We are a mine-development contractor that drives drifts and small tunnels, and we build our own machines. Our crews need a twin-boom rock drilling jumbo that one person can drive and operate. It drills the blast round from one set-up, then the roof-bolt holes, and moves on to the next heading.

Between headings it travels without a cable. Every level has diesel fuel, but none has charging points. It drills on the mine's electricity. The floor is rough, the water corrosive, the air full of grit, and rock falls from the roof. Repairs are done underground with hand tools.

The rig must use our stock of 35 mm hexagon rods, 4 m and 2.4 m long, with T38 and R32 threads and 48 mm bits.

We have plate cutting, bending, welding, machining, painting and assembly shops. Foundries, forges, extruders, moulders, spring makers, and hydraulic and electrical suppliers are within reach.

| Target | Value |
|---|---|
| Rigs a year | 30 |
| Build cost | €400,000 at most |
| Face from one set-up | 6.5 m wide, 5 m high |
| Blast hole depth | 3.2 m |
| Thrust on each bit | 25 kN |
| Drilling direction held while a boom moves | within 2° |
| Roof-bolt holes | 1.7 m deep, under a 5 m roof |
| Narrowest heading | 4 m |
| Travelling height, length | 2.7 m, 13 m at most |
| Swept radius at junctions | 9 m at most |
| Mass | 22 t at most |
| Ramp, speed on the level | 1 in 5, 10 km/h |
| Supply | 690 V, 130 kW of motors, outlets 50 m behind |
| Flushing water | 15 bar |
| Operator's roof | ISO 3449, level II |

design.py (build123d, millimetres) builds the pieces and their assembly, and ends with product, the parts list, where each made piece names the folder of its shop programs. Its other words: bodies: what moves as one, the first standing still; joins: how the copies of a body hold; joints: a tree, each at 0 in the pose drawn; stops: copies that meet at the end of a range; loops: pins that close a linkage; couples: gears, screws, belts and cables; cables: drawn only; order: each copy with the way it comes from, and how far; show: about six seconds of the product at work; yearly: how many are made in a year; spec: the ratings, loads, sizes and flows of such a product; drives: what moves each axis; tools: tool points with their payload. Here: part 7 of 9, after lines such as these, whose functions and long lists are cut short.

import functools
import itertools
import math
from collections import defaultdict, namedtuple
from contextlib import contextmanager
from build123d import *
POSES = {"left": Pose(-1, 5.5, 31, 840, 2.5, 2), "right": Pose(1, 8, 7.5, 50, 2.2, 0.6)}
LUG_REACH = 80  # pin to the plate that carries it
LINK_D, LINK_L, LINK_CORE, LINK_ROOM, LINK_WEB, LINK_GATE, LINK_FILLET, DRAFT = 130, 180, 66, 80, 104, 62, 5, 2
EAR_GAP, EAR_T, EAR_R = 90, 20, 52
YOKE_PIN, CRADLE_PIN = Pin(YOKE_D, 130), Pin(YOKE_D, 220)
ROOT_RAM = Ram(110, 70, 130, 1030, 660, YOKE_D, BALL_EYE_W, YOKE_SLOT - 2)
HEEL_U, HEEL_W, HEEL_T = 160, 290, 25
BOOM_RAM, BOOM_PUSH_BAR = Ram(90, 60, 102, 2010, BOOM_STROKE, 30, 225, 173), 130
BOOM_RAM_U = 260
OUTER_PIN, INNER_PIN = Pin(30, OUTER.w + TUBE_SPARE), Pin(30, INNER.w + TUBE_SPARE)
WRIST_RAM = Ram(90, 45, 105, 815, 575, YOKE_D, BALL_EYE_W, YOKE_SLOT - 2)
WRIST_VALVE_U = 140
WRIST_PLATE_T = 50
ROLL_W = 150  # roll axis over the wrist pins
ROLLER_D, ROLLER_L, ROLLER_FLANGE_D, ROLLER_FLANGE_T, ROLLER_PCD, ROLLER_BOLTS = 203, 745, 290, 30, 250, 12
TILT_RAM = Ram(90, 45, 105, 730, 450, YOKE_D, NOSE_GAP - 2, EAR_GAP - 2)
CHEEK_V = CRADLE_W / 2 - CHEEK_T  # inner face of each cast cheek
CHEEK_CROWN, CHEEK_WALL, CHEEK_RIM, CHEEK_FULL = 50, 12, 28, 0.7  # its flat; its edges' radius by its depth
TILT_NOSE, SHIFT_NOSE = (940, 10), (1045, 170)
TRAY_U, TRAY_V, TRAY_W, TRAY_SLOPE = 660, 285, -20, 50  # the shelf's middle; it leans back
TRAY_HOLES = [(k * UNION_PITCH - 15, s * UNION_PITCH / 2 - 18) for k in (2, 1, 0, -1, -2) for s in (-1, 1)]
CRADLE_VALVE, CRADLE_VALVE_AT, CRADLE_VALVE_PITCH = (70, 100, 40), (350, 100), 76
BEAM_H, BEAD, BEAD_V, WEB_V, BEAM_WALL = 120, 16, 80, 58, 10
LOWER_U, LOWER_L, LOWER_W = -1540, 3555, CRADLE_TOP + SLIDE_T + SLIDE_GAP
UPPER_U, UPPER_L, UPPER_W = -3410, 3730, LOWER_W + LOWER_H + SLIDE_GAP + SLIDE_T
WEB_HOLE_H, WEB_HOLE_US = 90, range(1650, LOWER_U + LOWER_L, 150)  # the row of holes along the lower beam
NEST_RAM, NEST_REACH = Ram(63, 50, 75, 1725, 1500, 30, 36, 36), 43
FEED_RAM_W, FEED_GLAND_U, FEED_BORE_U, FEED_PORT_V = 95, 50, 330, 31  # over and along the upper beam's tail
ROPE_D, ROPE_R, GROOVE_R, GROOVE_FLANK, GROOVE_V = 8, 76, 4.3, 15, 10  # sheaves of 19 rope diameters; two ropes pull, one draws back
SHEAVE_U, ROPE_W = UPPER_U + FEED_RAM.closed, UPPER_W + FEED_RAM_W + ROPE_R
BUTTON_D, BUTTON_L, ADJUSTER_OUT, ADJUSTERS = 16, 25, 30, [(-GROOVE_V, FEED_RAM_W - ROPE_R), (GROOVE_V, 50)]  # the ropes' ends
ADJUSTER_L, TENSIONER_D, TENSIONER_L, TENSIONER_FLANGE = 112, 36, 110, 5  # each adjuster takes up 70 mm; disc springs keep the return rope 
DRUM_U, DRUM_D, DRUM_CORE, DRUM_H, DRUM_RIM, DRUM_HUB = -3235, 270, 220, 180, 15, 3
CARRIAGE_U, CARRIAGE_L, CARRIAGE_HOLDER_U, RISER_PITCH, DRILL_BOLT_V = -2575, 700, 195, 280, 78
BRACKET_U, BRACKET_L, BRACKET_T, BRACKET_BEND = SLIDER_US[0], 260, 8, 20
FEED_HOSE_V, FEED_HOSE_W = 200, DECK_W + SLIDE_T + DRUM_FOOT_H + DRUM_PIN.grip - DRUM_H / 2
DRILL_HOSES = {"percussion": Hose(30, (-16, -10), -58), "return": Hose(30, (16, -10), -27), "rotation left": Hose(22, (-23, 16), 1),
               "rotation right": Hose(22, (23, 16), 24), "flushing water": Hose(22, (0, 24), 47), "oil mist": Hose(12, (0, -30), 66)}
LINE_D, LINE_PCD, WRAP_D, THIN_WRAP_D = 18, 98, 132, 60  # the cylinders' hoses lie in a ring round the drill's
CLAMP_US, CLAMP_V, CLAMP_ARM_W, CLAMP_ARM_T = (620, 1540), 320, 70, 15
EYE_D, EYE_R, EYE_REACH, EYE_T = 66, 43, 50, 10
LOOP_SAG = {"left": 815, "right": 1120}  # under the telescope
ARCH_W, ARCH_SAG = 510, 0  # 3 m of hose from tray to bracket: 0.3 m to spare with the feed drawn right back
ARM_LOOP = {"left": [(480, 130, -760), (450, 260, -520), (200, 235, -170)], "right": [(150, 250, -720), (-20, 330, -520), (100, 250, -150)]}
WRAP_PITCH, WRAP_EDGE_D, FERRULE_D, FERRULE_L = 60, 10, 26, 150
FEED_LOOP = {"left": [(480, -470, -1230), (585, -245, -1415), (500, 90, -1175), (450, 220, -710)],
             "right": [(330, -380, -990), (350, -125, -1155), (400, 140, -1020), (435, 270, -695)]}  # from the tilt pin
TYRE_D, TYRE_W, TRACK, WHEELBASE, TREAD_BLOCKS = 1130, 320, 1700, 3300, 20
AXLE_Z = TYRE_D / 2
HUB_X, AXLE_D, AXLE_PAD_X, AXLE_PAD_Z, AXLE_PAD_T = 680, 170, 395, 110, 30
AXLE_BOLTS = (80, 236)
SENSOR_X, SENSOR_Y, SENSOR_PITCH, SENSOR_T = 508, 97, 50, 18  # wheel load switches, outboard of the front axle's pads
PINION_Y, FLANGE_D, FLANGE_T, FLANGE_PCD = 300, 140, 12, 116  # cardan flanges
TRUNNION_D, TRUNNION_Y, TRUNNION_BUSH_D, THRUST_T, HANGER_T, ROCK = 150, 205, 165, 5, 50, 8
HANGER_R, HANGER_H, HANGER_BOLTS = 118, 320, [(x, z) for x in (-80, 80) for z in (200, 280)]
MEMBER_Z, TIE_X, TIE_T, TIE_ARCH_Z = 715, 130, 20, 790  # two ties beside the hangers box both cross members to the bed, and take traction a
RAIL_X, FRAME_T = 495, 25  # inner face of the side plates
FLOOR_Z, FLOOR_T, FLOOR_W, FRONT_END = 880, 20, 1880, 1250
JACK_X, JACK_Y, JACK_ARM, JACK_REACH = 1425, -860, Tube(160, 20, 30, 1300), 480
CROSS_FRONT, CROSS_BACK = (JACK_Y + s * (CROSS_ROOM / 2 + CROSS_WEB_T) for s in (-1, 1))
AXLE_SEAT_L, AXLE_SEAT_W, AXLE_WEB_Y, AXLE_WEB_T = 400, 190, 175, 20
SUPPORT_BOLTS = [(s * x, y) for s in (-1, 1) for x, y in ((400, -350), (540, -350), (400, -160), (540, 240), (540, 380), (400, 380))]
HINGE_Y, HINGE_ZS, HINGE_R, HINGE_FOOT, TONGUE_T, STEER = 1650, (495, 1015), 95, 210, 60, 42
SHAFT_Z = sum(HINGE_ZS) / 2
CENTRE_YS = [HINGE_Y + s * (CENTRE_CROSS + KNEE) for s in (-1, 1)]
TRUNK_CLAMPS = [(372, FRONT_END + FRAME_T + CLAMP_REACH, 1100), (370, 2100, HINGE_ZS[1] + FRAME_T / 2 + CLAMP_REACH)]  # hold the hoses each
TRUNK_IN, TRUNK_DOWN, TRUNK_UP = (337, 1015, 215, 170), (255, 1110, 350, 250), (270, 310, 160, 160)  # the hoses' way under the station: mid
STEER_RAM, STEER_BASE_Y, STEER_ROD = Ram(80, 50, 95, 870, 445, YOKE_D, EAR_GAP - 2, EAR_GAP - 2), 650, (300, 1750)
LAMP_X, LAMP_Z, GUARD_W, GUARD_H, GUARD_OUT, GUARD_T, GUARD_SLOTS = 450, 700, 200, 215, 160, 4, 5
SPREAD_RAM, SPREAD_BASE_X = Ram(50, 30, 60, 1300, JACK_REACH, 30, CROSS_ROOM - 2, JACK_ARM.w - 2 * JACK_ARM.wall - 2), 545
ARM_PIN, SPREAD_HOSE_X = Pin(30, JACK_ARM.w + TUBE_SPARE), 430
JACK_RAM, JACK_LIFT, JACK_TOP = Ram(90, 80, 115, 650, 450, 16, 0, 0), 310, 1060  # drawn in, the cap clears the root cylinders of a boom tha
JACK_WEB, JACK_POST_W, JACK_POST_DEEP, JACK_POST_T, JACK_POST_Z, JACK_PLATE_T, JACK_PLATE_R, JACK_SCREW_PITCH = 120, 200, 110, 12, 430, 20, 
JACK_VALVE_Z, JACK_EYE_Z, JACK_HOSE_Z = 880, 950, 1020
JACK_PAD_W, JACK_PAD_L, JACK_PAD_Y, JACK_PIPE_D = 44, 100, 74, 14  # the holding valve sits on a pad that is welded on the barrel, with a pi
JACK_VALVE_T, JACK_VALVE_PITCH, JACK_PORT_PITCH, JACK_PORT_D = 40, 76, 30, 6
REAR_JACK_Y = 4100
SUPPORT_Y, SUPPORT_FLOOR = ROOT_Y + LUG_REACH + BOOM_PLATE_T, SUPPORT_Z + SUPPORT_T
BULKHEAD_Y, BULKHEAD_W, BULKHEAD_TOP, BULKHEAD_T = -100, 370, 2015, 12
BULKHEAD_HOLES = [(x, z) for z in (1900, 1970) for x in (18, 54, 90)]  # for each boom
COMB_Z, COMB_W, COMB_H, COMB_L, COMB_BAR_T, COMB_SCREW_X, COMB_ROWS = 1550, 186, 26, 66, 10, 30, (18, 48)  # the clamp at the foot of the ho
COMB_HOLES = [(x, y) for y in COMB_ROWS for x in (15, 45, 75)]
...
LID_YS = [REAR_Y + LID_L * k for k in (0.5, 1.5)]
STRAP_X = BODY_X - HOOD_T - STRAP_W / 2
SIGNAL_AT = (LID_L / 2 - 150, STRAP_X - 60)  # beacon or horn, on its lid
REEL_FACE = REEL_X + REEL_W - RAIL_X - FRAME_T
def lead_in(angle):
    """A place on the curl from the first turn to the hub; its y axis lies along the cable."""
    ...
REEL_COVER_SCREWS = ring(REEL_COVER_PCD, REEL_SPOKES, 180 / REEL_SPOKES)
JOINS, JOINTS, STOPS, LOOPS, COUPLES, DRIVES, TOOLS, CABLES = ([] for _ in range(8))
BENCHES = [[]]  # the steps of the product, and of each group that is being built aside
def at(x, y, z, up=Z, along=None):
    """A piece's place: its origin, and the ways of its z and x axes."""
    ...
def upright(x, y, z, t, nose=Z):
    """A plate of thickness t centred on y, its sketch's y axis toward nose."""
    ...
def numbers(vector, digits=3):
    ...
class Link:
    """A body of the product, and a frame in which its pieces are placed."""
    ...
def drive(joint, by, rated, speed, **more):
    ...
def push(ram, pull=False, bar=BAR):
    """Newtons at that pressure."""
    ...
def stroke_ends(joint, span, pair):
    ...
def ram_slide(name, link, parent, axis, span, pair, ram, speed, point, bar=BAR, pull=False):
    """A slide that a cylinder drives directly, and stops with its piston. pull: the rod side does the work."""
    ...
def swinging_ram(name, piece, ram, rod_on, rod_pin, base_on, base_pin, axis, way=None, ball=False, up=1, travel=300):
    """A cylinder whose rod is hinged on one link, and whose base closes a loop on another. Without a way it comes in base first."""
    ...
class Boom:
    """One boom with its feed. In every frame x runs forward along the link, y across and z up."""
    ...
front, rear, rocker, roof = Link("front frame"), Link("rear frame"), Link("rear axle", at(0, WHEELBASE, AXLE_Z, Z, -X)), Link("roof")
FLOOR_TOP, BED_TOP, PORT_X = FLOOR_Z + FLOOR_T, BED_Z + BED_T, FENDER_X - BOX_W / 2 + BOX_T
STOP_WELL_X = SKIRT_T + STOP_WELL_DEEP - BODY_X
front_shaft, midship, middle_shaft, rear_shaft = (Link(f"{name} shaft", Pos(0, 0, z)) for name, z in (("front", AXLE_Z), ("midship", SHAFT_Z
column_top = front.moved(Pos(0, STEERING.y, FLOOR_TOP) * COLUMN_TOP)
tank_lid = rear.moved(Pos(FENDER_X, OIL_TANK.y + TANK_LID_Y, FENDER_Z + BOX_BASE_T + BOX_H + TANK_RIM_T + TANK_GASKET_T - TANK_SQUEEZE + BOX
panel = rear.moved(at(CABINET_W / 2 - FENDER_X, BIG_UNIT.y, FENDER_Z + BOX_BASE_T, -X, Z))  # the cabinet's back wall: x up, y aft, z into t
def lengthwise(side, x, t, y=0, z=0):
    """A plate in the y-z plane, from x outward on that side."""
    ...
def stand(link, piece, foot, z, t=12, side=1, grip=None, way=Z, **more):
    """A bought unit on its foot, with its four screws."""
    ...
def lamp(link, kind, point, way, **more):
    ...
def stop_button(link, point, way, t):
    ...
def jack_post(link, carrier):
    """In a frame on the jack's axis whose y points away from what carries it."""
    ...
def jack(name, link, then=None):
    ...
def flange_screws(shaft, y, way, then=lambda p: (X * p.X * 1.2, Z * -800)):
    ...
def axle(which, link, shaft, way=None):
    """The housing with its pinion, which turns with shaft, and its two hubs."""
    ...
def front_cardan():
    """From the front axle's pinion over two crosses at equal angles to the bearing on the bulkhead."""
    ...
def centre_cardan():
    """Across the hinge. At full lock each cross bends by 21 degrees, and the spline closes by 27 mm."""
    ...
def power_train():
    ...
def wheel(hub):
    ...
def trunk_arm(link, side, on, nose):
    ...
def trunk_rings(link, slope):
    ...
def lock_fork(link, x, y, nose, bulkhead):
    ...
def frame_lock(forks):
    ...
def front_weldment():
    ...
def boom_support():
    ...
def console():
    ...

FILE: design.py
def canopy():
    under = ROOF_Z - ROOF_RIB.w - POST_CAP_T
    rod_z = ROOF_RAM_Z + ROOF_RAM.closed + ROOF_RAM.stroke
    for s, name in zip(SIDES, POSES):
        with front.group(f"{name} post sleeve", Z, travel=1300):
            foot = front.put("Post foot", Pos(s * POST_X, POST_Y, FLOOR_TOP))
            sleeve = front.put("Post sleeve", Pos(s * POST_X, POST_Y, FLOOR_TOP + POST_FOOT_T), Z, weld=foot)
            front.put("Grab handle", at(s * (POST_X + SLEEVE.w / 2), POST_Y + 60, HANDLE_Z, Y * s, Z), X * s, weld=sleeve)
            front.put("Sleeve pad", at(s * POST_X, POST_Y - SLEEVE.w / 2, SLEEVE_PAD_Z, -Y), -Y, weld=sleeve)
        front.screws(16, 40, [(x, y, FLOOR_TOP + POST_FOOT_T) for x, y in corners(POST_BOLTS, POST_BOLTS, s * POST_X, POST_Y)], Z)
    with roof.group("roof", Z, travel=1300):
        with roof.group("roof weldment"):
            plate = roof.put("Roof plate", Pos(0, 0, ROOF_Z))
            ribs = [roof.put("Roof rib", at(-ROOF_RIB.length / 2, y, ROOF_Z - ROOF_RIB.w / 2, X), -Z, weld=plate) for y in ROOF_RIB_YS]
            sides = [roof.put("Roof side", lengthwise(s, ROOF_RIB.length / 2, FASCIA_T, 0, ROOF_Z), X * s, weld=[plate, *ribs]) for s in SIDES]
            roof.put("Roof fascia", upright(0, ROOF_SIDE[0][0] - FASCIA_T / 2, ROOF_Z, FASCIA_T), -Y, weld=[plate, *sides])
            roof.put("Roof back", upright(0, ROOF_BACK - 1.5 * FASCIA_T, ROOF_Z, FASCIA_T), Y, weld=plate)
            roof.put("Lamp tab", upright(0, DESK_LAMP_Y + FASCIA_T / 2, ROOF_Z, FASCIA_T), -Z, weld=plate)
            for s in SIDES:
                cap = roof.put("Post cap", Pos(s * POST_X, POST_Y, under), -Z, weld=ribs[1:3])
                roof.put("Roof post", at(s * POST_X, POST_Y, under, -Z), -Z, weld=cap)
        lamp(roof, "Spot", (0, DESK_LAMP_Y, ROOF_Z - DESK_LAMP_DROP), -Y, path=[[0, -30, 0], [0, 0, -400]])
        for s in SIDES:
            for kind, x in zip(("Flood", "Spot"), ROOF_LAMP_XS):
                lamp(roof, kind, (s * x, ROOF_SIDE[0][0] - FASCIA_T, ROOF_LAMP_Z), -Y)
            lamp(roof, "Spot", (s * REAR_LAMP_X, ROOF_BACK - FASCIA_T, ROOF_LAMP_Z - 10), Y)
            pair = [front.copy("Roof cylinder barrel", at(s * POST_X, POST_Y, ROOF_RAM_Z, -X, Z)), roof.copy("Roof cylinder rod", at(s * POST_X, POST_Y, rod_z, -X, Z))]
            roof.step(pair, -Z, travel=1300)
            roof.pin("Post pin", POST_PIN, (s * POST_X, POST_Y, rod_z), Y, tube=POST)
    for s in SIDES:
        front.pin("Sleeve pin", SLEEVE_PIN, (s * POST_X, POST_Y, ROOF_RAM_Z), Y, tube=SLEEVE)
    ram_slide("roof lift", roof, front, Z, (-ROOF_RAM.stroke, 0), pair, ROOF_RAM, 60, (POST_X, POST_Y, 1900))  # both cylinders lift


def jack_valves(s):
    """One side's bank: supply and return rise from its inner face, and the front jack's hoses leave downward."""
    x, low, high = s * BANK_PORT_X, *BANK_PORT_ZS
    with front.group(f"{'right' if s > 0 else 'left'} jack valves", Z):
        front.put("Jack valve bank", at(s * JACK_VALVES.x, JACK_VALVES.y, BAY_BRACKET_Z, Z, X * s))
        for j, piece in zip(SIDES, ("Supply fitting", "Return fitting")):
            y = JACK_VALVES.y + j * BANK_PORT_Y
            front.put(piece, at(x, y, high, Z, X * s), X * -s, travel=150)
            front.put("Jack fitting", at(x, y, low, -Z, X * s), X * -s, travel=150)
    front.screws(JACK_VALVES.d, 25, [(x, y, BAY_BRACKET_Z + 12) for x, y in foot_holes(JACK_VALVES, s)], Z, travel=400)


def front_carriage():
    with front.group("front weldment"):
        front_weldment()
    trunk_rings(front, -48)
    front_cardan()
    with front.group("front axle with switches", -Z, travel=600):
        hubs = axle("front", front.moved(Pos(0, 0, AXLE_Z)), front_shaft)
        front.step([front.copy("Wheel load switch", at(s * SENSOR_X, SENSOR_Y, AXLE_Z, Y)) for s in SIDES], Y)
        front.screws(8, 30, [(x, SENSOR_Y + SENSOR_T, AXLE_Z) for x in SENSOR_SCREWS], Y)
    front.screws(20, 55, [(x, y, AXLE_SEAT_Z - AXLE_PAD_T) for s in SIDES for x, y in corners(*AXLE_BOLTS, s * AXLE_PAD_X)], -Z)
    flange_screws(front_shaft, PINION_Y, Y)
    centre_cardan()
    for s, name in zip(SIDES, POSES):
        arm, z = Link(f"{name} jack arm"), arm_z(s)
        post = arm.moved(at(s * JACK_X, JACK_Y, 0, Z, Y * -s))
        with arm.group(arm.name, X * s, travel=1300):
            with arm.group(f"{arm.name} weldment"):
                channel = jack_post(post, arm.put("Jack arm", at(s * (JACK_X - JACK_WEB), JACK_Y, z, X * -s)))
                post.put("Post eye", at(0, 8 - JACK_WEB - EYE_REACH, JACK_EYE_Z, Z, -X), -Y, weld=channel)
            jack(f"front {name} jack", post)
            pair = [front.copy("Spreading cylinder barrel", at(-s * SPREAD_BASE_X, JACK_Y, z, Z, X * s)), arm.copy("Spreading cylinder rod", at(s * SPREAD_ROD_X, JACK_Y, z, Z, X * s))]
            arm.step(pair, X * -s, travel=1400)
            arm.pin("Arm pin", ARM_PIN, (s * SPREAD_ROD_X, JACK_Y, z), -Y, tube=JACK_ARM)
        front.pin("Inner tube pin", INNER_PIN, (-s * SPREAD_BASE_X, JACK_Y, z), Y)
        ram_slide(arm.name, arm, front, X * s, (-JACK_REACH, 0), pair, SPREAD_RAM, 80, (s * 300, JACK_Y, z))
        lamp(front, "Flood", (s * LAMP_X, CROSS_FRONT, LAMP_Z), -Y, path=[[0, -30, 0], [s * 400, 0, 0]])
        jack_valves(s)
    with front.group("boom support", Z):
        boom_support()
    front.screws(20, 60, [(x, y, SUPPORT_FLOOR) for x, y in SUPPORT_BOLTS], Z)
    comb = front.moved(at(0, BULKHEAD_Y, COMB_Z, -Y))
    comb.put("Hose comb", Location(), Z)
    comb.put("Clamp bar", Pos(0, 0, COMB_L), Z)
    comb.screws(8, 90, [(s * COMB_SCREW_X, 0, COMB_L + COMB_BAR_T) for s in SIDES], Z)
    for s in SIDES:
        stand(front, "Drill valve block", DRILL_VALVES, VALVE_SHELF_Z + BULKHEAD_T, side=s)
        stand(front, "Thrust limiter", LIMITER, VALVE_SHELF_Z + BULKHEAD_T, side=s)
    front.step([front.copy("Tramming valve block", Pos(0, TRAM_VALVES.y, SUPPORT_FLOOR))], path=[[0, 0, 20], [0, 80, 0], [0, 0, 1500]])  # down behind the valve shelf
    front.screws(TRAM_VALVES.d, 30, [(x, y, SUPPORT_FLOOR + 12) for x, y in foot_holes(TRAM_VALVES)], Z, then=lambda p: (Y * 80, Z * 1500))
    stand(front, "Pedal unit", PEDALS, FLOOR_TOP)
    stand(front, "Operator seat", SEAT, SEAT_BOX_TOP)
    stand(column_top, "Steering unit", STEERING._replace(y=0), DESK_T, grip=20)
    with front.group("console", Z, travel=1300):
        console()
    front.screws(10, 25, [(x, y, FLOOR_TOP + DESK_T) for x, y in foot_holes(CONSOLE_FOOT)], Z)
    front.put("Hose shield", Location(), Z)
    front.screws(8, 16, [(x, y, CONSOLE_TOP + BANK_H + SHIELD_T) for x, y in on_banks(BANK_SCREWS)], Z)
    canopy()
    for hub in hubs:
        wheel(hub)


def out_of_bay(p):
    """From a screw on a low shelf to the open air."""
    return (Y * -400,) if p.Y < LOW_UNIT.y else (Y * 120, Z * -600)


def rear_jack_seat(s):
    return rear.moved(at(s * (REAR_RAIL_X - JACK_WEB), REAR_JACK_Y, 0, Z, Y * s))


def rear_weldment():
    bulkhead = rear.put("Rear bulkhead", upright(0, REAR_Y + FRAME_T / 2, 0, FRAME_T))
    sides = {s: rear.put("Rear side", lengthwise(s, REAR_RAIL_X, REAR_SIDE_T), Y, weld=bulkhead) for s in SIDES}
    rear.put("Belly plate", at(0, *REAR_SIDE[4], X.cross(BELLY).normalized()), -Z, weld=sides.values())
    sleeves, members, fenders = [], [], {}
    for k, z in zip(SIDES, HINGE_ZS):
        tongue = rear.put("Hinge tongue", at(0, HINGE_Y, z - TONGUE_T / 2, Z, -X), -Y, weld=bulkhead)
        sleeves.append(rear.put("Pivot sleeve", at(0, HINGE_Y, z - LINK_L / 2, Z, TONGUE_GREASE), Z * k, weld=tongue))
        deck = rear.put("Rear diaphragm", Pos(0, REAR_Y + FRAME_T, z - FRAME_T / 2), Z * k, weld=[*sides.values(), bulkhead])
    for s in SIDES:
        for w in (-EAR_GAP / 2 - EAR_T, EAR_GAP / 2):
            ear = rear.put("Steering ear", at(s * STEER_ROD[0], STEER_ROD[1], SHAFT_Z + w, Z, -X), -Y, weld=bulkhead)
        rear.keeper(ear, (s * STEER_ROD[0], STEER_ROD[1], SHAFT_Z), Z, Y)
        members.append(rear.put("Cross member", upright(0, WHEELBASE + s * (TRUNNION_Y + HANGER_T + FRAME_T / 2), 0, FRAME_T), Z, travel=500, weld=sides.values()))
        jack_post(rear_jack_seat(s), sides[s])
        trunk_arm(rear, s, deck, Z)
    lock_forks = {x: lock_fork(rear, x, REAR_Y, -Y, bulkhead) for x in (LOCK_X, LOCK_X - LOCK_L)}
    ties = [rear.put("Member tie", lengthwise(s, TIE_X, TIE_T, WHEELBASE), Z, travel=500, weld=members) for s in SIDES]
    bed = rear.put("Machine bed", Pos(0, 0, BED_Z), Z, weld=[*sides.values(), *members, *ties])
    rear.put("Earth stud", Pos(*BED_EARTH, BED_TOP), Z, weld=bed)
    tail = rear.put("Tail plate", upright(0, TAIL_Y + TAIL_T / 2, 0, TAIL_T), Y, weld=[*sides.values(), bed])
    for s in SIDES:
        wall = rear.put("Reel wall", lengthwise(s, RAIL_X + FRAME_T - WALL_T, WALL_T), Z, travel=800, weld=[bed, tail])
        for y in TAIL_STRAP_YS:
            rear.put("Cover tab", at(s * (RAIL_X + FRAME_T - WALL_T), y, WALL_TOP - STRAP_T, Z, X * s), Z, weld=wall)
        shelf = rear.put("Low shelf", Pos(s * FENDER_X, 0, SHELF_Z), X * s, travel=600, weld=sides[s])
        fenders[s] = rear.put("Fender", Pos(s * FENDER_X, 0, 0), X * s, travel=600, weld=sides[s])
        skirt = rear.put("Side skirt" if s < 0 else "Filler skirt", lengthwise(s, BODY_X - SKIRT_T, SKIRT_T), X * s, weld=[shelf, fenders[s], tail])
        if s < 0:
            rear.put("Stop well", at(STOP_WELL_X, *SIDE_STOP, -X), Z, weld=skirt)
    return sleeves, fenders, lock_forks


def cabinet():
    floor, face = FENDER_Z + BOX_BASE_T, panel.moved(at(COVER_W, 0, CABINET_W + BOX_T, Z, -Y))
    with rear.group("cabinet weldment"):
        base = rear.put("Box base", Pos(-FENDER_X, BIG_UNIT.y, FENDER_Z))
        shell = panel.put("Cabinet shell", Location(), X, weld=base)
        top = rear.put("Cabinet top", Pos(-FENDER_X, BIG_UNIT.y, floor + BOX_H), Z, weld=shell)
        panel.put("Earth stud", Pos(*PANEL_EARTH[::-1], BOX_T), Z, weld=shell)
        face.put("Cover rim", Location(), Z, weld=face.put("Cabinet front", Pos(0, 0, -BOX_T), Z, weld=[base, shell, top]))
    for u, w in PANEL_ENTRIES[:GLANDS]:
        panel.put("Cable gland", at(w, u, 0, -Z), -Z, travel=20)
        panel.step([panel.copy("Gland nut", Pos(w, u, BOX_T))], path=[numbers(panel.way(move)) for move in (Z * 60, X * -150, Z * CABINET_W)])
    for w in SMALL_GLANDS.values():
        panel.put("Small gland", at(w, SMALL_GLAND_U, 0, -Z), -Z, travel=20)
        panel.step([panel.copy("Small gland nut", Pos(w, SMALL_GLAND_U, BOX_T))], path=[numbers(panel.way(move)) for move in (Z * 60, X * 50, Z * CABINET_W)])
    for u, w in PANEL_ENTRIES[GLANDS:]:
        panel.put("Grommet", Pos(w, u, BOX_T), Z, travel=20, snap=shell)
    for piece, places in GEAR_ON_PANEL.items():
        panel.step([panel.copy(piece, at(w, u, BOX_T, Z, Y)) for u, w in places], Z)
    panel.screws(6, 10, [(w, u, BOX_T + 3) for u, w in PANEL_SCREWS], Z, travel=300)
    panel.step([panel.copy("Board spacer", Pos(w, u, BOX_T)) for u, w in BOARD_SCREWS], Z)
    panel.put("Relay board", at(*BOARD_AT[::-1], BOX_T + SPACER_H, Z, Y), Z)
    panel.screws(4, 8, [(w, u, BOX_T + SPACER_H + BOARD_T) for u, w in BOARD_SCREWS], Z, travel=300)
    face.put("Cover gasket", Pos(0, 0, (RIM_T - GASKET_T) / 2), Z)
    with face.group("cabinet cover", Z):
        cover = face.put("Cabinet cover", Pos(0, 0, RIM_T))
        panel.put("Earth stud", at(*COVER_EARTH[::-1], CABINET_W + BOX_T + RIM_T, -Z), -Z, weld=cover)
        face.put("Isolator handle", Pos(*ISOLATOR_AT, RIM_T + COVER_T), Z)
        face.put("Isolator shaft", Pos(*ISOLATOR_AT, RIM_T), -Z)
    face.screws(6, 12, [(u, w, RIM_T + COVER_T) for u, w in COVER_SCREWS], Z)


def oil_tank():
    tank = rear.moved(Pos(FENDER_X, OIL_TANK.y, FENDER_Z + BOX_BASE_T))
    with rear.group("oil tank weldment"):
        base = tank.put("Oil tank base", Pos(0, 0, -BOX_BASE_T))
        tank.put("Drain valve", Pos(0, DRAIN_Y, -BOX_BASE_T), -Z, weld=base)
        baffle = tank.put("Tank baffle", upright(0, 0, 0, BOX_T), Z, weld=base)
        shell = tank.put("Oil tank shell", Location(), Z, weld=base)
        tank.put("Tank rim", Pos(0, TANK_LID_Y, BOX_H), Z, weld=shell)
        wall = tank.put("Oil port wall", lengthwise(-1, BOX_W / 2 - 2 * BOX_T, BOX_T), -X, weld=[base, shell, baffle])
        tank.put("Oil tank wall", lengthwise(1, BOX_W / 2 - 2 * BOX_T, BOX_T), X, weld=[base, shell])
        for piece, y in (("Tramming union", TRAM_PORT_Y), *(("Suction union", y) for y in SUCTION_YS)):
            rear.put(piece, at(PORT_X, y, PORT_Z, -X), -X, weld=wall)
    tank.put("Tank gasket", Pos(0, TANK_LID_Y, BOX_H + TANK_RIM_T - TANK_SQUEEZE / 2), Z)  # the scale is cleaned out first
    tank_lid.put("Tank lid", Pos(0, 0, -BOX_T), Z)
    tank_lid.screws(8, 20, [(x, y, 0) for x, y in TANK_LID_SCREWS], Z)
    tank_lid.put("Return filter", Pos(0, FILTER_Y - TANK_LID_Y, 0), Z, travel=FILTER_L + 20)
    tank_lid.screws(6, 16, [(x, y, FILTER_FLANGE_T) for x, y in FILTER_SCREWS], Z)


def fuel_tank():
    tank = rear.moved(at(FENDER_X, LOW_UNIT.y, SHELF_Z + FENDER_T + BOX_BASE_T, Z, Y))
    with rear.group("fuel tank weldment"):
        base = tank.put("Fuel tank base", at(0, 0, -BOX_BASE_T, Z, Y))
        shell = tank.put("Fuel tank shell", Location(), Z, weld=base)
        for s in SIDES:
            tank.put("Fuel tank wall", lengthwise(s, FUEL_L / 2 - 2 * BOX_T, BOX_T), X * s, weld=[base, shell])
    tank.put("Fuel filler", Pos(0, FILLER_V, FUEL_H), Z)
    tank.screws(6, 16, [(s * 60, FILLER_V, FUEL_H + 8) for s in SIDES], Z)


def hang_door(name, frame, side, corner):
    """A door on two weld-on hinges. It folds over until its latch lies on the hood's corner, which is that far from its middle."""
    door, edge = Link(name, frame.frame), -DOOR_L / 2 - DOOR_LAP
    latch = Link(f"{name} latch", frame.frame * Pos(LATCH_Y + SPINDLE_Y, 0, HOOD_T))
    with door.group(name, Z):
        leaf = door.put("Service door", Location())
        for k in SIDES:
            pair = [link.copy(piece, Pos(edge, k * DOOR_H / 3, 0)) for link, piece in ((frame, "Door hinge"), (door, "Hinge leaf"))]
            door.step(pair, Z)
            JOINS.extend([half, plate, "weld"] for half, plate in zip(pair, (side, leaf)))
            door.put("Door rib", Pos(DOOR_RIB_Y, k * DOOR_SCREWS[1] / 2, -STRAP_T), -Z)
        door.screws(6, 12, [(x, y, HOOD_T) for x, y in corners(*DOOR_SCREWS, DOOR_RIB_Y)], Z)
    pair = [latch.copy("Latch handle", Location()), door.copy("Door latch", Pos(LATCH_Y, 0, HOOD_T))]
    door.step(pair, Z)
    door.put("Latch clamp", Pos(LATCH_Y, 0, 0), -Z)
    cam = latch.put("Latch cam", Location(), -Z)
    latch.joint(latch.name, "hinge", door, Z, (0, 90), (0, 0, -16), holds_by=pair)
    stroke_ends(latch.name, (0, 90), pair)
    wide = 180 + math.degrees((2 * KNUCKLE - HOOD_T - 4) / (corner + edge - KNUCKLE))
    door.joint(name, "hinge", rear, -Y, (0, wide), (edge - KNUCKLE, DOOR_H / 3, KNUCKLE), after={latch.name: 90}, holds_by=[cam, side])
    stroke_ends(name, [0], [leaf, side])
    stroke_ends(name, [wide], [pair[1], side])


def hood():
    with rear.group("hood weldment"):
        ends = [rear.put("Hood front", upright(0, REAR_Y + HOOD_T / 2, 0, HOOD_T))]
        sides = {s: rear.put("Hood side", lengthwise(s, BODY_X - HOOD_T, HOOD_T), X * s, weld=ends) for s in SIDES}
        back = rear.put("Hood back", upright(0, HOOD_END - HOOD_T / 2, 0, HOOD_T), Y, weld=sides.values())
        rear.put("Radiator duct", at(0, HOOD_END - HOOD_T, BED_TOP + RADIATOR_H, Z, -Y), -Y, weld=back)
        for s in SIDES:
            rear.put("Hood sill", Pos(s * STRAP_X, 0, FENDER_Z), -Z, weld=sides[s])
        rails = [rear.put("Hood rail", Pos(s * STRAP_X, 0, HOOD_TOP - STRAP_T), Z, weld=sides[s]) for s in SIDES]
        for y in HOOD_BOW_YS:
            rear.put("Hood bow", at(-HOOD_BOW.length / 2, y, HOOD_TOP - HOOD_BOW.w / 2, X), Z, weld=rails)
    for s, name in zip(SIDES, POSES):
        hang_door(f"{name} door", rear.moved(at(s * BODY_X, DOOR_Y, DOOR_Z, X * s)), sides[s], DOOR_Y - REAR_Y)


def reel(s, name, coil=None):
    spool, wall = Link(name, at(s * REEL_X, REEL_Y, REEL_Z, X * s)), REEL_W - REEL_FACE
    hub = Link(rear.name, spool.frame)
    pair = [hub.copy("Reel drive", Pos(0, 0, wall)), spool.copy("Reel shaft", Pos(0, 0, wall))]
    hub.step(pair, Z, travel=600)
    hub.screws(16, 40, [(x, y, wall + 20) for x, y in ring(REEL_DRIVE_PCD, 4, 45)], Z)
    with spool.group(name, Z, travel=600):
        with spool.group(f"{name} weldment"):
            barrel = spool.put("Reel barrel", Location())
            spider = spool.put("Reel spider", Pos(0, 0, -REEL_T), -Z, weld=barrel)
            spool.put("Reel cleat", lead_in(CLEAT_ANGLE), Z, weld=spider)
            disc = spool.put("Reel disc", Pos(0, 0, REEL_W), Z, weld=barrel)
            spool.put("Reel hoop", Pos(0, 0, -REEL_T - REEL_TUBE / 2), -Z, weld=spider)
            outside = REEL_W + REEL_T + REEL_TUBE / 2
            spokes = [spool.put("Reel spoke", at(x * SPOKE_FROM, y * SPOKE_FROM, outside, Vector(x, y, 0), Z), Z, weld=disc) for x, y in ring(2, REEL_SPOKES)]
            spool.put("Reel hoop", Pos(0, 0, outside) * Rot(0, 0, 180 / REEL_SPOKES), Z, weld=spokes)
            for x, y in REEL_COVER_SCREWS:
                spool.put("Reel post", Pos(x, y, REEL_W + REEL_T), Z, weld=disc)
        if coil:
            spool.step([spool.copy(coil, Location())], in_place="wound")
    spool.screws(16, 35, [(x, y, REEL_W + REEL_T) for x, y in ring(REEL_PCD, 4, 45)], Z)
    face = spool.moved(Pos(0, 0, REEL_W + REEL_T + REEL_TUBE + REEL_SHELL_T))
    with face.group(f"{name} cover", Z):
        cover = face.put("Reel cover", Pos(0, 0, -REEL_SHELL_T))
        for k in SIDES:
            face.put("Reel handle", at(k * REEL_HANDLE_PITCH / 2, 0, 0, X), Z, weld=cover)
    face.screws(8, 16, [(x, y, 0) for x, y in REEL_COVER_SCREWS], Z)
    drive(spool.joint(name, "hinge", rear, Z), pair, 600, 120)

def rear_carriage():
    with rear.group("rear weldment"):
        sleeves, fenders, lock_forks = rear_weldment()
    trunk_rings(rear, 20)
    for s, j in ((-1, -1), (-1, 1), (1, -1)):
        rear.put("Small grommet", Pos(s * LEAD_WAY_X, LOW_UNIT.y + j * LEAD_WAY_PITCH / 2, BAY_Z), Z, travel=20, snap=fenders[s])
    for sleeve, z in zip(sleeves, HINGE_ZS):
        rear.main_bushes(sleeve, (0, HINGE_Y, z), Z)
        rear.put("Grease nipple", at(*(Vector(0, HINGE_Y, z) - TONGUE_GREASE * TONGUE_R), -TONGUE_GREASE, Z), -TONGUE_GREASE)
    for s, name in zip(SIDES, POSES):
        jack(f"rear {name} jack", rear_jack_seat(s), then=lambda p: (Z * 100, Y * 900))  # its valve is reached from below
    rocker.joint("rear axle rock", "hinge", rear, Y, (-ROCK, ROCK), holds_by="load")  # it follows uneven ground
    with rocker.group("rear axle with hangers", -Z, travel=700):
        hubs = axle("rear", rocker, rear_shaft)
        for k, name in zip(SIDES, ("front", "rear")):
            with rear.group(f"{name} hanger", Y * k):
                eye = rear.moved(upright(0, WHEELBASE + k * (TRUNNION_Y + HANGER_T / 2), AXLE_Z, HANGER_T, -Z))
                hanger = eye.put("Axle hanger", Location())
                rear.put("Trunnion bush", at(0, WHEELBASE + k * TRUNNION_Y, AXLE_Z, Y * k, eye.way(HANGER_GREASE)), Y * -k, press=hanger)
                eye.put("Grease nipple", at(*(HANGER_GREASE * HANGER_R + Z * HANGER_T / 2), HANGER_GREASE, Z), HANGER_GREASE)
    for k, end in zip((1, 2), (ROCK, -ROCK)):
        stroke_ends("rear axle rock", [end * rocker.way(Y).Y], ["Rear axle-1", f"Rear side-{k}"])
    for k in SIDES:
        rear.screws(20, 70, [(x, WHEELBASE + k * (TRUNNION_Y + HANGER_T + FRAME_T), AXLE_Z + z) for x, z in HANGER_BOLTS], Y * k)
    power_train()
    rear.step([rear.copy("Cable cleat", seat) for seat in itertools.chain(*CLEAT_SEATS.values())], Z)
    rear.screws(8, 40, [(x, y, BED_TOP + CLEAT_H) for x, y in CLEAT_SCREWS], Z)
    frame_lock(lock_forks)
    stand(rear, "Radiator", RADIATOR, BED_TOP)
    for s, (bay, small) in zip(SIDES, (("Compressor", "Lubricator"), ("Water booster", "Oil cooler"))):
        stand(rear, "Power pack", POWER_PACK, BED_TOP, 25, s, grip=45)
        stand(rear, bay, BAY_UNIT, BAY_Z, side=s)
        stand(rear, small, SMALL_UNIT, FENDER_Z, side=s)
    stand(rear, "Battery pack", LOW_UNIT, SHELF_Z + FENDER_T, side=-1, way=-Y, then=out_of_bay)
    for s, build, foot, z, way in ((-1, cabinet, BIG_UNIT, FENDER_Z, Z), (1, oil_tank, OIL_TANK, FENDER_Z, Z), (1, fuel_tank, LOW_UNIT, SHELF_Z + FENDER_T, -Y)):
        with rear.group(build.__name__.replace("_", " "), way, travel=900):
            build()
        rear.screws(10, 20, [(x, y, z + BOX_BASE_T) for x, y in foot_holes(foot, s)], Z, then=out_of_bay if foot is LOW_UNIT else None)
    with rear.group("hood", Z, travel=1100):
        hood()
    rear.screws(8, 20, [(s * STRAP_X, y, FENDER_Z + STRAP_T) for s in SIDES for y in HOOD_SCREW_YS], Z, then=lambda p: (X * p.X * -0.05, Z * 900))
    for y, sheet, piece in zip(LID_YS, ("Hood lid", "Engine lid"), ("Beacon", "Reversing horn")):
        lid = rear.moved(at(0, y, HOOD_TOP, Z, Y))
        with lid.group(f"lid with {piece.lower()}", Z):
            top = lid.put(sheet, Location())
            if sheet == "Engine lid":
                hang_door("engine hatch", rear.moved(Pos(*HATCH_AT, HOOD_TOP + HOOD_T)), top, BODY_X + HATCH_AT[0])
            lid.put(piece, Pos(*SIGNAL_AT, HOOD_T), Z)
            lid.put("Signal nut", at(*SIGNAL_AT, 0, -Z), -Z, travel=20)
        lid.screws(8, 16, [(u, v, HOOD_T) for u, v in corners(LID_SCREW_PITCH, 2 * STRAP_X)], Z)
    rear.put("Tail cover", Location(), Z)
    rear.screws(8, 16, [(s * TAB_X, y, WALL_TOP + HOOD_T) for s in SIDES for y in TAIL_STRAP_YS], Z)
    stop_button(rear, (TAIL_STOP[0], TAIL_Y + TAIL_T, TAIL_STOP[1]), Y, TAIL_T)
    stop_button(rear, (STOP_WELL_X - HOOD_T, *SIDE_STOP), -X, HOOD_T)
    rear.step([rear.copy("Tail fan", at(s * FAN_X, TAIL_Y + TAIL_T, FAN_Z, Y)) for s in SIDES], Y)
    rear.screws(8, 16, [(x, TAIL_Y + TAIL_T + FAN_T, z) for x, z in FAN_SCREWS], Y)
    rear.step([rear.copy("Fairlead", Pos(s * FAIRLEAD_X, TAIL_Y + TAIL_T, FAIRLEAD_Z)) for s in SIDES], Y)
    rear.screws(12, 25, [(x, TAIL_Y + TAIL_T + FAIRLEAD_T, z) for x, z in FAIRLEAD_SCREWS], Y)
    for s in SIDES:
        lamp(rear, "Spot", (s * 800, TAIL_Y + TAIL_T, TAIL_ZS[1] - 120), Y)
    reel(-1, "cable reel", "Trailing cable")
    reel(1, "hose reel")
    for hub in hubs:
        wheel(hub)


def carrier():
    front_carriage()
    rear.joint("steering", "hinge", front, Z, (-STEER, STEER), (0, HINGE_Y, SHAFT_Z))
    with rear.group("rear carriage", Y, travel=600):
        rear_carriage()
    for k, z in zip(SIDES, HINGE_ZS):
        front.main_pin((0, HINGE_Y, z), Z * k, Y)
    flange_screws(middle_shaft, CENTRE_YS[1], -Y, lambda p: (Vector(p.X, 0, p.Z) * 1.5, X * p.X * 30))
    for s, name in zip(SIDES, POSES):
        base, tip = (s * (RAIL_X - LUG_REACH), STEER_BASE_Y, SHAFT_Z), (s * STEER_ROD[0], STEER_ROD[1], SHAFT_Z)
        pair, _ = swinging_ram(f"{name} steering cylinder", "Steering cylinder", STEER_RAM, rear, tip, front, base, Z, (Vector(tip) - Vector(base)).normalized(), travel=1200)
        joined = next(k for k, step in enumerate(BENCHES[0]) if step.get("group") == "rear carriage")
        BENCHES[0].insert(joined, BENCHES[0].pop())  # it goes in before the frames are joined
        front.pin("Yoke pin", YOKE_PIN, base, -Z, X * s)
        rear.pin("Yoke pin", YOKE_PIN, tip, Z, Y)
    drive("steering", pair, (push(STEER_RAM) + push(STEER_RAM, True)) * STEER_ROD[0] * 0.7e-3, 10)  # one cylinder pushes, the other pulls


carrier()
BOOMS = [Boom(name, front) for name in POSES]
for boom in BOOMS:
    boom.build()


# ================================================================ hoses, ropes and leads

# Each hose ends in a crimped fitting, and wears a sleeve where it passes a plate
Station = namedtuple("Station", "body at spread")
WRAP, ROPE, AIR, EARTH = "#2c2e31 plastic", "steel", "#b98a4e rubber", "#8fb52a rubber"


def via(link, *points, side=1):
    """Stations on a link, mirrored in y for that side; a fourth number spreads a bundle there."""
    return [Station(link.name, link.point(p[0], side * p[1], p[2]), p[3] if len(p) > 3 else 1) for p in map(tuple, points)]


def headings(path):
    chords = [b.at - a.at for a, b in zip(path, path[1:])]
    return [(a / a.length**2 + b / b.length**2).normalized() for a, b in zip(chords[:1] + chords, chords + chords[-1:])]


def beside(path, a, b, across=X):
    """The way of one hose of a bundle, a across and b over the bundle's middle."""
    shifted = []
    for station, heading in zip(path, headings(path)):
        across = (across - heading * across.dot(heading)).normalized()
        shifted.append(station._replace(at=station.at + (across * a + heading.cross(across) * b) * station.spread))
    return shifted


def lay(d, path, finish=RUBBER):
    CABLES.append({"d": d, "finish": finish, "through": [[p.body, numbers(p.at, 1), numbers(way)] for p, way in zip(path, headings(path))]})


def hose_curve(a, leave, b, reach):
    third = (b.at - a.at).length / 3
    return Bezier(a.at, a.at + leave * third, b.at - reach * third, b.at)


def wrap(d, path, first=0, last=None):
    """The spiral guard round a bundle, between two of its stations; its edge shows where the bundle hangs still."""
    stations = list(zip(path, headings(path)))[first:last]
    CABLES.append({"d": d, "finish": WRAP, "through": [[p.body, numbers(p.at, 1), numbers(way)] for p, way in stations]})
    for body, part in itertools.groupby(stations, key=lambda station: station[0].body):
        edge, across = [], X
        for (a, leave), (b, reach) in itertools.pairwise(part):
            curve = hose_curve(a, leave, b, reach)
            count = round(4 * curve.length / WRAP_PITCH)
            for k in range(count):
                across = (curve % (k / count)).cross(across).normalized()
                edge.append(Station(body, curve @ (k / count) + across * d / 2, 1))
        if edge:
            lay(WRAP_EDGE_D, edge, WRAP)


def half_turn(u, r, w, way, side):
    """Points round a drum or sheave at u, from v = side * r, bulging toward way."""
    arc = [(u + way * r * math.sin(a), side * r * math.cos(a), w) for a in map(math.radians, range(0, 181, 30))]
    return [(u - way * r / 2, side * r, w), *arc, (u - way * r / 2, -side * r, w)]


def boom_trunk(boom):
    """The main bundle's middle, from the boom support along the outer boom and through both hangers."""
    s, outer, inner = boom.pose.side, boom.outer, boom.inner
    first, last = outer.point(CLAMP_US[1], -s * CLAMP_V, 0), boom.head_ring.point()
    ahead, low = Vector(last.X - first.X, last.Y - first.Y, 0), (first + last) / 2 - Z * LOOP_SAG[boom.name]
    r, ahead = ahead.length / 2 - 220, ahead.normalized()
    sag = (last + boom.hub_ring.point()) / 2 - Z * 140 - inner.way(Y) * s * 110
    hang = lambda link, *points: [Station(link.name, p, 1) for p in points]
    return (via(boom.root, (-60, -410, -10), (110, -420, -270, 2.1), (330, -360, -500, 1.8), side=s) +
            via(outer, (CLAMP_US[0] - 190, -CLAMP_V, -60, 1.1), (CLAMP_US[0], -CLAMP_V, 0), (sum(CLAMP_US) / 2, -CLAMP_V, 30, 1.1), (CLAMP_US[1], -CLAMP_V, 3), side=s) +
            hang(outer, first + outer.way(X) * 220 - Z * 125, low - ahead * r + Z * 290, low) +
            hang(inner, low + ahead * r + Z * 290, last - ahead * 230 - Z * 150) +
            via(boom.head_ring, (-30, 0, 0), (30, 0, 0)) + hang(inner, sag) + via(boom.hub_ring, (-200, 0, 10, 1.15), (0, 0, 0), (130, 0, 70)))


def boom_hoses(boom):
    s, cradle, upper, trunk = boom.pose.side, boom.cradle, boom.upper, boom_trunk(boom)
    on = lambda link, *points: via(link, *points, side=s)
    at_front = lambda *points: via(front, *[(s * x, y, z) for x, y, z in points])
    loop = on(cradle, *FEED_LOOP[boom.name])
    thin = on(cradle, *[Vector(p) + shift for p, shift in zip(FEED_LOOP[boom.name], ((-60, -40, -55), (-30, 20, -90), (-30, 85, -45), (-50, 85, 0)))])
    arch = (on(cradle, (TRAY_U + 75, TRAY_V, ARCH_W - 190, 2.2), (TRAY_U - 190, 245, ARCH_W, 2), (170, 225, ARCH_W - 80, 1.5), (-40, 225, ARCH_SAG + 100)) +
            on(upper, (-370, 230, ARCH_SAG), (-690, 235, ARCH_SAG + 240), (-900, 212, FEED_HOSE_W - 110), (BRACKET_U + BRACKET_L / 2, FEED_HOSE_V, FEED_HOSE_W - 10)))
    bank, block_y = CONSOLE_TOP + 40, DRILL_VALVES.y - 90
    from_bank = lambda k: at_front((BOOM_VALVES.x - 105 + 30 * (k // 2), BOOM_VALVES.y - 50, bank + 35 * (k % 2)), (BOOM_VALVES.x - 105 + 30 * (k // 2), BOOM_VALVES.y - 130, bank + 35 * (k % 2)))
    from_block = lambda k: at_front(*[(DRILL_VALVES.x - 90 + 45 * (k // 2), block_y - out, VALVE_SHELF_Z + 70 + 60 * (k % 2)) for out in (0, 70)])
    under_shelf = at_front((DRILL_VALVES.x, 230, VALVE_SHELF_Z - 80), (DRILL_VALVES.x, -100, VALVE_SHELF_Z - 75))
    under_tray = lambda k: on(boom.tray, (TRAY_HOLES[k][0] + 105, TRAY_HOLES[k][1], -200))
    through_tray = lambda k: on(boom.tray, *[(*TRAY_HOLES[k], w) for w in (-60, -20, 60, 100)])
    lines = [beside(under_shelf + trunk, *place) for place in ring(LINE_PCD, 14)]

    from_limiter = lambda k: at_front(*[(x + 10 * k, y, z) for x, y, z in ((LIMITER.x, LIMITER.y + LIMITER_BLOCK[1] / 2, 1860), (130, 215, 1835), (200, 190, 1750), (240, -100, 1715))])
    to_root = lambda which, j: (via(boom.root, (150, -s * 420, -545 - s * which * 25 + j * 11), (300 + j * 14, which * 270 - s * 60, -525 - s * which * 40)) +
                                via(boom.barrels["root", which], *[(u, ROOT_RAM.tube / 2 + h + 10 * (not j), j * 19) for u, h in ((900, 45), (760, 34), (420, 24), (300, 12))]))
    tray = on(boom.tray, (0, 0, -60))

    def to_wrist(which, ahead, aside):
        """Up through the eye on the horn, that far off its middle, to a wrist cylinder's valve."""
        eye, over = Vector(boom.head_eye) + (ahead, which * aside, 0), (330, 308, 100) if which == s else (370, 125, 10)
        return (via(boom.inner, eye + (190, -s * 40, -330), eye - Z * 60, eye + Z * 50, eye + (-130, 0, 190)) +
                via(boom.barrels["wrist", which], *[(u + ahead, -s * v, WRIST_RAM.tube / 2 + w) for u, v, w in (over, (WRIST_VALVE_U + 40, 80, 18), (WRIST_VALVE_U + 22, 30, 10))]))

    wrap(WRAP_D, trunk, 7, 15)
    wrap(WRAP_D - 10, trunk + loop + tray, -6, -1)
    wrap(THIN_WRAP_D, trunk + thin + tray, -5, -1)
    wrap(WRAP_D - 10, arch + on(upper, (BRACKET_U + 30, FEED_HOSE_V, FEED_HOSE_W)), 3, -1)
    for k, (name, hose) in enumerate(DRILL_HOSES.items()):
        r, w = (DRUM_CORE + hose.d) / 2, FEED_HOSE_W + hose.on_drum
        lay(hose.d, from_block(k) + beside(trunk + loop, *hose.packed) + under_tray(k + 2) + through_tray(k + 2) + beside(arch, *hose.packed)[:-1] +
            on(upper, (BRACKET_U + 30, FEED_HOSE_V, w), (BRACKET_U - 40, FEED_HOSE_V, w)) + via(boom.ram, *half_turn(DRUM_U, r, w, -1, s)) +
            on(boom.carriage, (CARRIAGE_U - 350, -92, w), (CARRIAGE_U - 300, -92, w)), AIR if name == "oil mist" else RUBBER)

    nose_loop = on(cradle, (955, 195, -170), (940, 110, -345), (1030, 25, -415), (1150, 45, -305), (1140, 185, -70))
    arm_loop = on(boom.arm, *ARM_LOOP[boom.name])
    wrap(THIN_WRAP_D - 6, nose_loop)
    wrap(THIN_WRAP_D, trunk[:-1] + arm_loop + on(boom.arm, (170, 290, -10)), -4, -1)
    for k, j in enumerate(SIDES):  # the two hoses of each cylinder
        u, v = TRAY_HOLES[k]
        w, r = UPPER_W + FEED_RAM_W, (175 + j * (12 + FEED_PORT_V)) / 2
        round_tail = [(x, y + r - j * FEED_PORT_V, w) for x, y, _ in half_turn(UPPER_U - r / 2, r, w, -1, 1)]
        lay(LINE_D, from_block(6 + k) + lines[k][2:] + beside(thin, 0, j * 15) + under_tray(8 + k) + through_tray(8 + k) + beside(arch, j * 18, -36)[:-2] + on(upper, (BRACKET_U + 200, 190 + j * 12, w)) +  # feed
            on(upper, (BRACKET_U, 175 + j * 12, w), *round_tail))
        w = LOWER_W + WEB_HOLE_H
        lay(LINE_D, from_block(8 + k) + lines[2 + k][2:] + beside(thin, j * 15, 0) + under_tray(k) + through_tray(k) + on(boom.tray, (u + 65, v - 30, 170)) +  # feed telescope
            beside(nose_loop, j * 10, 0) + on(boom.lower, (935, 290 + j * 10, w - 90), (780, 185 - j * 10, w + 30), (560, 150 - j * 10, w + 22), (NEST_PORTS[k] + 110, 150 - j * 10, w + 2),
                                              (NEST_PORTS[k] + 26, 122 - j * 5, w), (NEST_PORTS[k], WEB_V + 8, w), (NEST_PORTS[k], NEST_RAM.tube / 2 - 8, w)))
        lay(LINE_D, from_bank(14 + k) + lines[4 + k][:-1] + beside(arm_loop, j * 10, -10) + on(boom.arm, (170, 290, -10 + j * 12), (380, 380, -10 + j * 12)) +  # tilt
            via(boom.barrels["tilt"], *[(250 - j * 20, -s * v, -TILT_RAM.tube / 2 - w) for v, w in ((110, 40), (60, 14), (30, 12))]))
        valve_u, w = CRADLE_VALVE_AT[0], CRADLE_VALVE_AT[1] + j * 14
        v = -CHEEK_V - CHEEK_CROWN - CRADLE_VALVE[2] / 2
        lay(LINE_D, from_bank(12 + k) + lines[6 + k][:-1] + beside(arm_loop, j * 10, 10) +  # feed extension
            on(cradle, (140, -200, -120 + j * 14), (170 - j * 14, v - 15, w - 70), (valve_u - 85, v, w), (valve_u - CRADLE_VALVE[0] / 2, v, w)))
        lay(LINE_D, on(cradle, (valve_u + CRADLE_VALVE[0] / 2, v, w), (700, v - 2, w + 5), (1080, v - 4, w + 12), (1190, -80, w + 10), (1135, 0, w + 25), (SHIFT_NOSE[0] + 25, 0, SHIFT_NOSE[1] - 12 + j * 10)))
        u = LUG_REACH + WRIST_PLATE_T + 110 + j * 15
        lay(LINE_D, from_bank(10 + k) + lines[8 + k][:17] + on(boom.wrist, (u, -70, -300), (u, -6, ROLL_W - 180), (u, -2, ROLL_W - ROLLER_D / 2)))  # roll
        lay(LINE_D, from_bank(4 + k) + curtain(boom, 4 + k) + on(boom.root, (190, -310, -290 + j * 12), (200, -130, -235 + j * 12)) +  # boom extension
            on(boom.outer, (90, j * 12, -170), (HEEL_U - 10, j * 12, -72), (HEEL_U + 60, j * 12, -72), (BOOM_RAM_U + 55, j * 12, -70), (BOOM_RAM_U + 90, j * 12, -BOOM_RAM.tube / 2)))
        for n, which in enumerate(SIDES):  # the valve bank cross-connects root and wrist cylinders to keep the feed parallel
            lay(LINE_D, from_bank(6 + 2 * n + k) + lines[10 + 2 * n + k][:16] + to_wrist(which, j * 11, 11))
            lay(LINE_D, from_bank(2 * n + k) + curtain(boom, 2 * n + k) + to_root(which, j))
        lay(8, from_limiter(k) + at_front((225 + 10 * k, -190, 1560), (215, -420, 1400 + 10 * k)) + to_root(j, 0))  # load signals
    u = LUG_REACH + WRIST_PLATE_T + 150
    lay(8, from_limiter(2) + beside(trunk, 14, -32)[:15] + on(boom.wrist, (u, -70, -300), (u, -6, ROLL_W - 180), (u, -2, ROLL_W - ROLLER_D / 2)))
    for n, (which, packed) in enumerate(zip(SIDES, ((-14, -32), (0, 7)))):  # load signals of the wrist
        lay(8, from_limiter(-1 - n) + beside(trunk, *packed)[:14] + to_wrist(which, 25, 5))
    for line in lines[:8]:  # couplings, where the bundle is open between its hangers
        ends = list(zip(line, headings(line)))[-4:-2]
        curve = hose_curve(*ends[0], *ends[1])
        lay(FERRULE_D, [Station(ends[1][0].body, curve @ (1 - back / curve.length), 1) for back in (FERRULE_L, FERRULE_L / 2, 0)], ZINC)

    button = BUTTON_U - BUTTON_L
    for v, anchor in zip(ROPE_VS[:2], ROPE_ANCHORS):  # pull ropes: over the sheave, and back through the beam's cell
        bight = [(u, v, ROPE_W - ROPE_R + w) for u, w, _ in half_turn(SHEAVE_U, ROPE_R, 0, 1, 1)]
        lay(ROPE_D, via(boom.carriage, (CARRIAGE_U + button, v, ROPE_W)) + via(boom.ram, *bight) + via(upper, anchor), ROPE)
    lay(ROPE_D, via(boom.carriage, (CARRIAGE_U - button + TENSIONER_L, ROPE_R, ROPE_W)) + via(boom.ram, *half_turn(DRUM_U, ROPE_R, ROPE_W, -1, 1)) + via(upper, ROPE_ANCHORS[2]), ROPE)


def curtain(boom, k):
    """Through a hole of the bulkhead, down its face, through the clamp and out to the boom."""
    (x, z), (held_x, held), s = BULKHEAD_HOLES[k], COMB_HOLES[k], boom.pose.side
    out, y = BULKHEAD_Y - 100 - (z - BULKHEAD_HOLES[0][1]) / 2, BULKHEAD_Y - held
    return via(front, *[(s * p[0], *p[1:]) for p in ((x, 200, z), (x, BULKHEAD_Y + 30, z), (x, BULKHEAD_Y - 30, z), (x, BULKHEAD_Y - 42, z - 1), (x, out, z - 110),
                                                    *[(held_x, y, COMB_Z + w) for w in (70, 20, -20, -60)], (held_x + 5, y - 90, 1340 + 6 * k), (x + 90, -420, 1290 + 10 * k))])


for boom in BOOMS:
    boom_hoses(boom)

# ---- the carrier's hoses and leads


def run(*points, side=1):
    """Stations on the carrier, mirrored in x for that side; each lies on the frame on its side of the hinge."""
    return [Station((front if y <= HINGE_Y else rear).name, Vector(side * x, y, z), 1) for x, y, z in points]


def in_cabinet(*points):
    return via(panel, *[(w, u, out) for u, w, out in points])


def entry(k, du=0, dw=0):
    """Out of the cabinet through a hole of its back wall."""
    u, w = PANEL_ENTRIES[k]
    return in_cabinet((u + du, w + dw, 25), (u + du, w + dw, -25))


def terminal(name):
    u, w = BOARD_AT[0] + BOARD_TERMINALS[name][0], BOARD_AT[1] - BOARD_TERMINALS[name][1]
    return in_cabinet((u, w, BOX_T + SPACER_H + BOARD_T), (u, w, 60))


HINGE_LOOP = [(340, 1980, 1305), (275, 1865, 1440), (235, 1655, 1450), (315, 1520, 1260)]  # 1 m between the clamps, which lie 0.87 apart at full lock
SIDE_TRUNK = [(440, 4950, 1745), (440, 4070, 1745), (445, 3000, 1700), (440, 2500, 1500), TRUNK_CLAMPS[1], *HINGE_LOOP, TRUNK_CLAMPS[0], (368, FRONT_END + 12, 1010),
              (315, 1115, 895), (232, 915, 795), (218, 600, 790), (248, 385, 860), (*TRUNK_UP[:2], 1040), (285, 305, 1200), (365, 300, 1500), (370, 300, 1780)]
MIDDLE_TRUNK = [(60, REAR_Y, 1230), (80, 1700, 1290), (238, 1460, 1120), (272, FRONT_END + 12, 995), (195, 1135, 885), (125, 970, 830)]
UNDER_FLOOR = [(105, 600, 830), (115, 420, 850), (130, AXLE_WEB_Y, 900), (230, -AXLE_WEB_Y, 900), (JACK_VALVES.x - 15, -350, 895), (JACK_VALVES.x, JACK_VALVES.y + JACK_BANK[1] / 2, 895)]


def down_column(x, y):
    """From the steering unit through its column to under the floor."""
    top = column_top.point(0, 0, DESK_T).Z - y * math.tan(math.radians(COLUMN_TILT))
    return run(*[(x, STEERING.y + y, z) for z in (top, 1000, FLOOR_Z - 10)])


def from_tramming_block(x):
    """From a port in its back, down behind the boom support to under the floor."""
    y, z = TRAM_VALVES.y + TRAM_BLOCK[1] / 2, SUPPORT_FLOOR + 70
    return run((x, y, z), (x, y + 60, z - 3), (x, 453, z - 80), (x, 458, 980), (x, 460, 890))


def round_jack(x, y, j):
    """Inside a front jack's post, round one side of the barrel and down to the holding valve."""
    r = JACK_RAM.tube / 2 + 14
    turns = [(x - r * math.cos(math.radians(a)), y + j * r * math.sin(math.radians(a)), JACK_HOSE_Z - low) for a, low in ((35, 10), (70, 40), (105, 80), (135, 120))]
    return [*turns, (x + JACK_PAD_Y + JACK_VALVE_T / 2, y + j * 30, JACK_VALVE_Z)]


def under_desk(x):
    """From behind the boom support through the console's wall to a button."""
    return run((x / 2 - 110, 380, 1560), (x, CONSOLE_Y, 1660), (x, BUTTON_Y - 25, 1690), (x, BUTTON_Y, CONSOLE_TOP - DESK_T - 45))
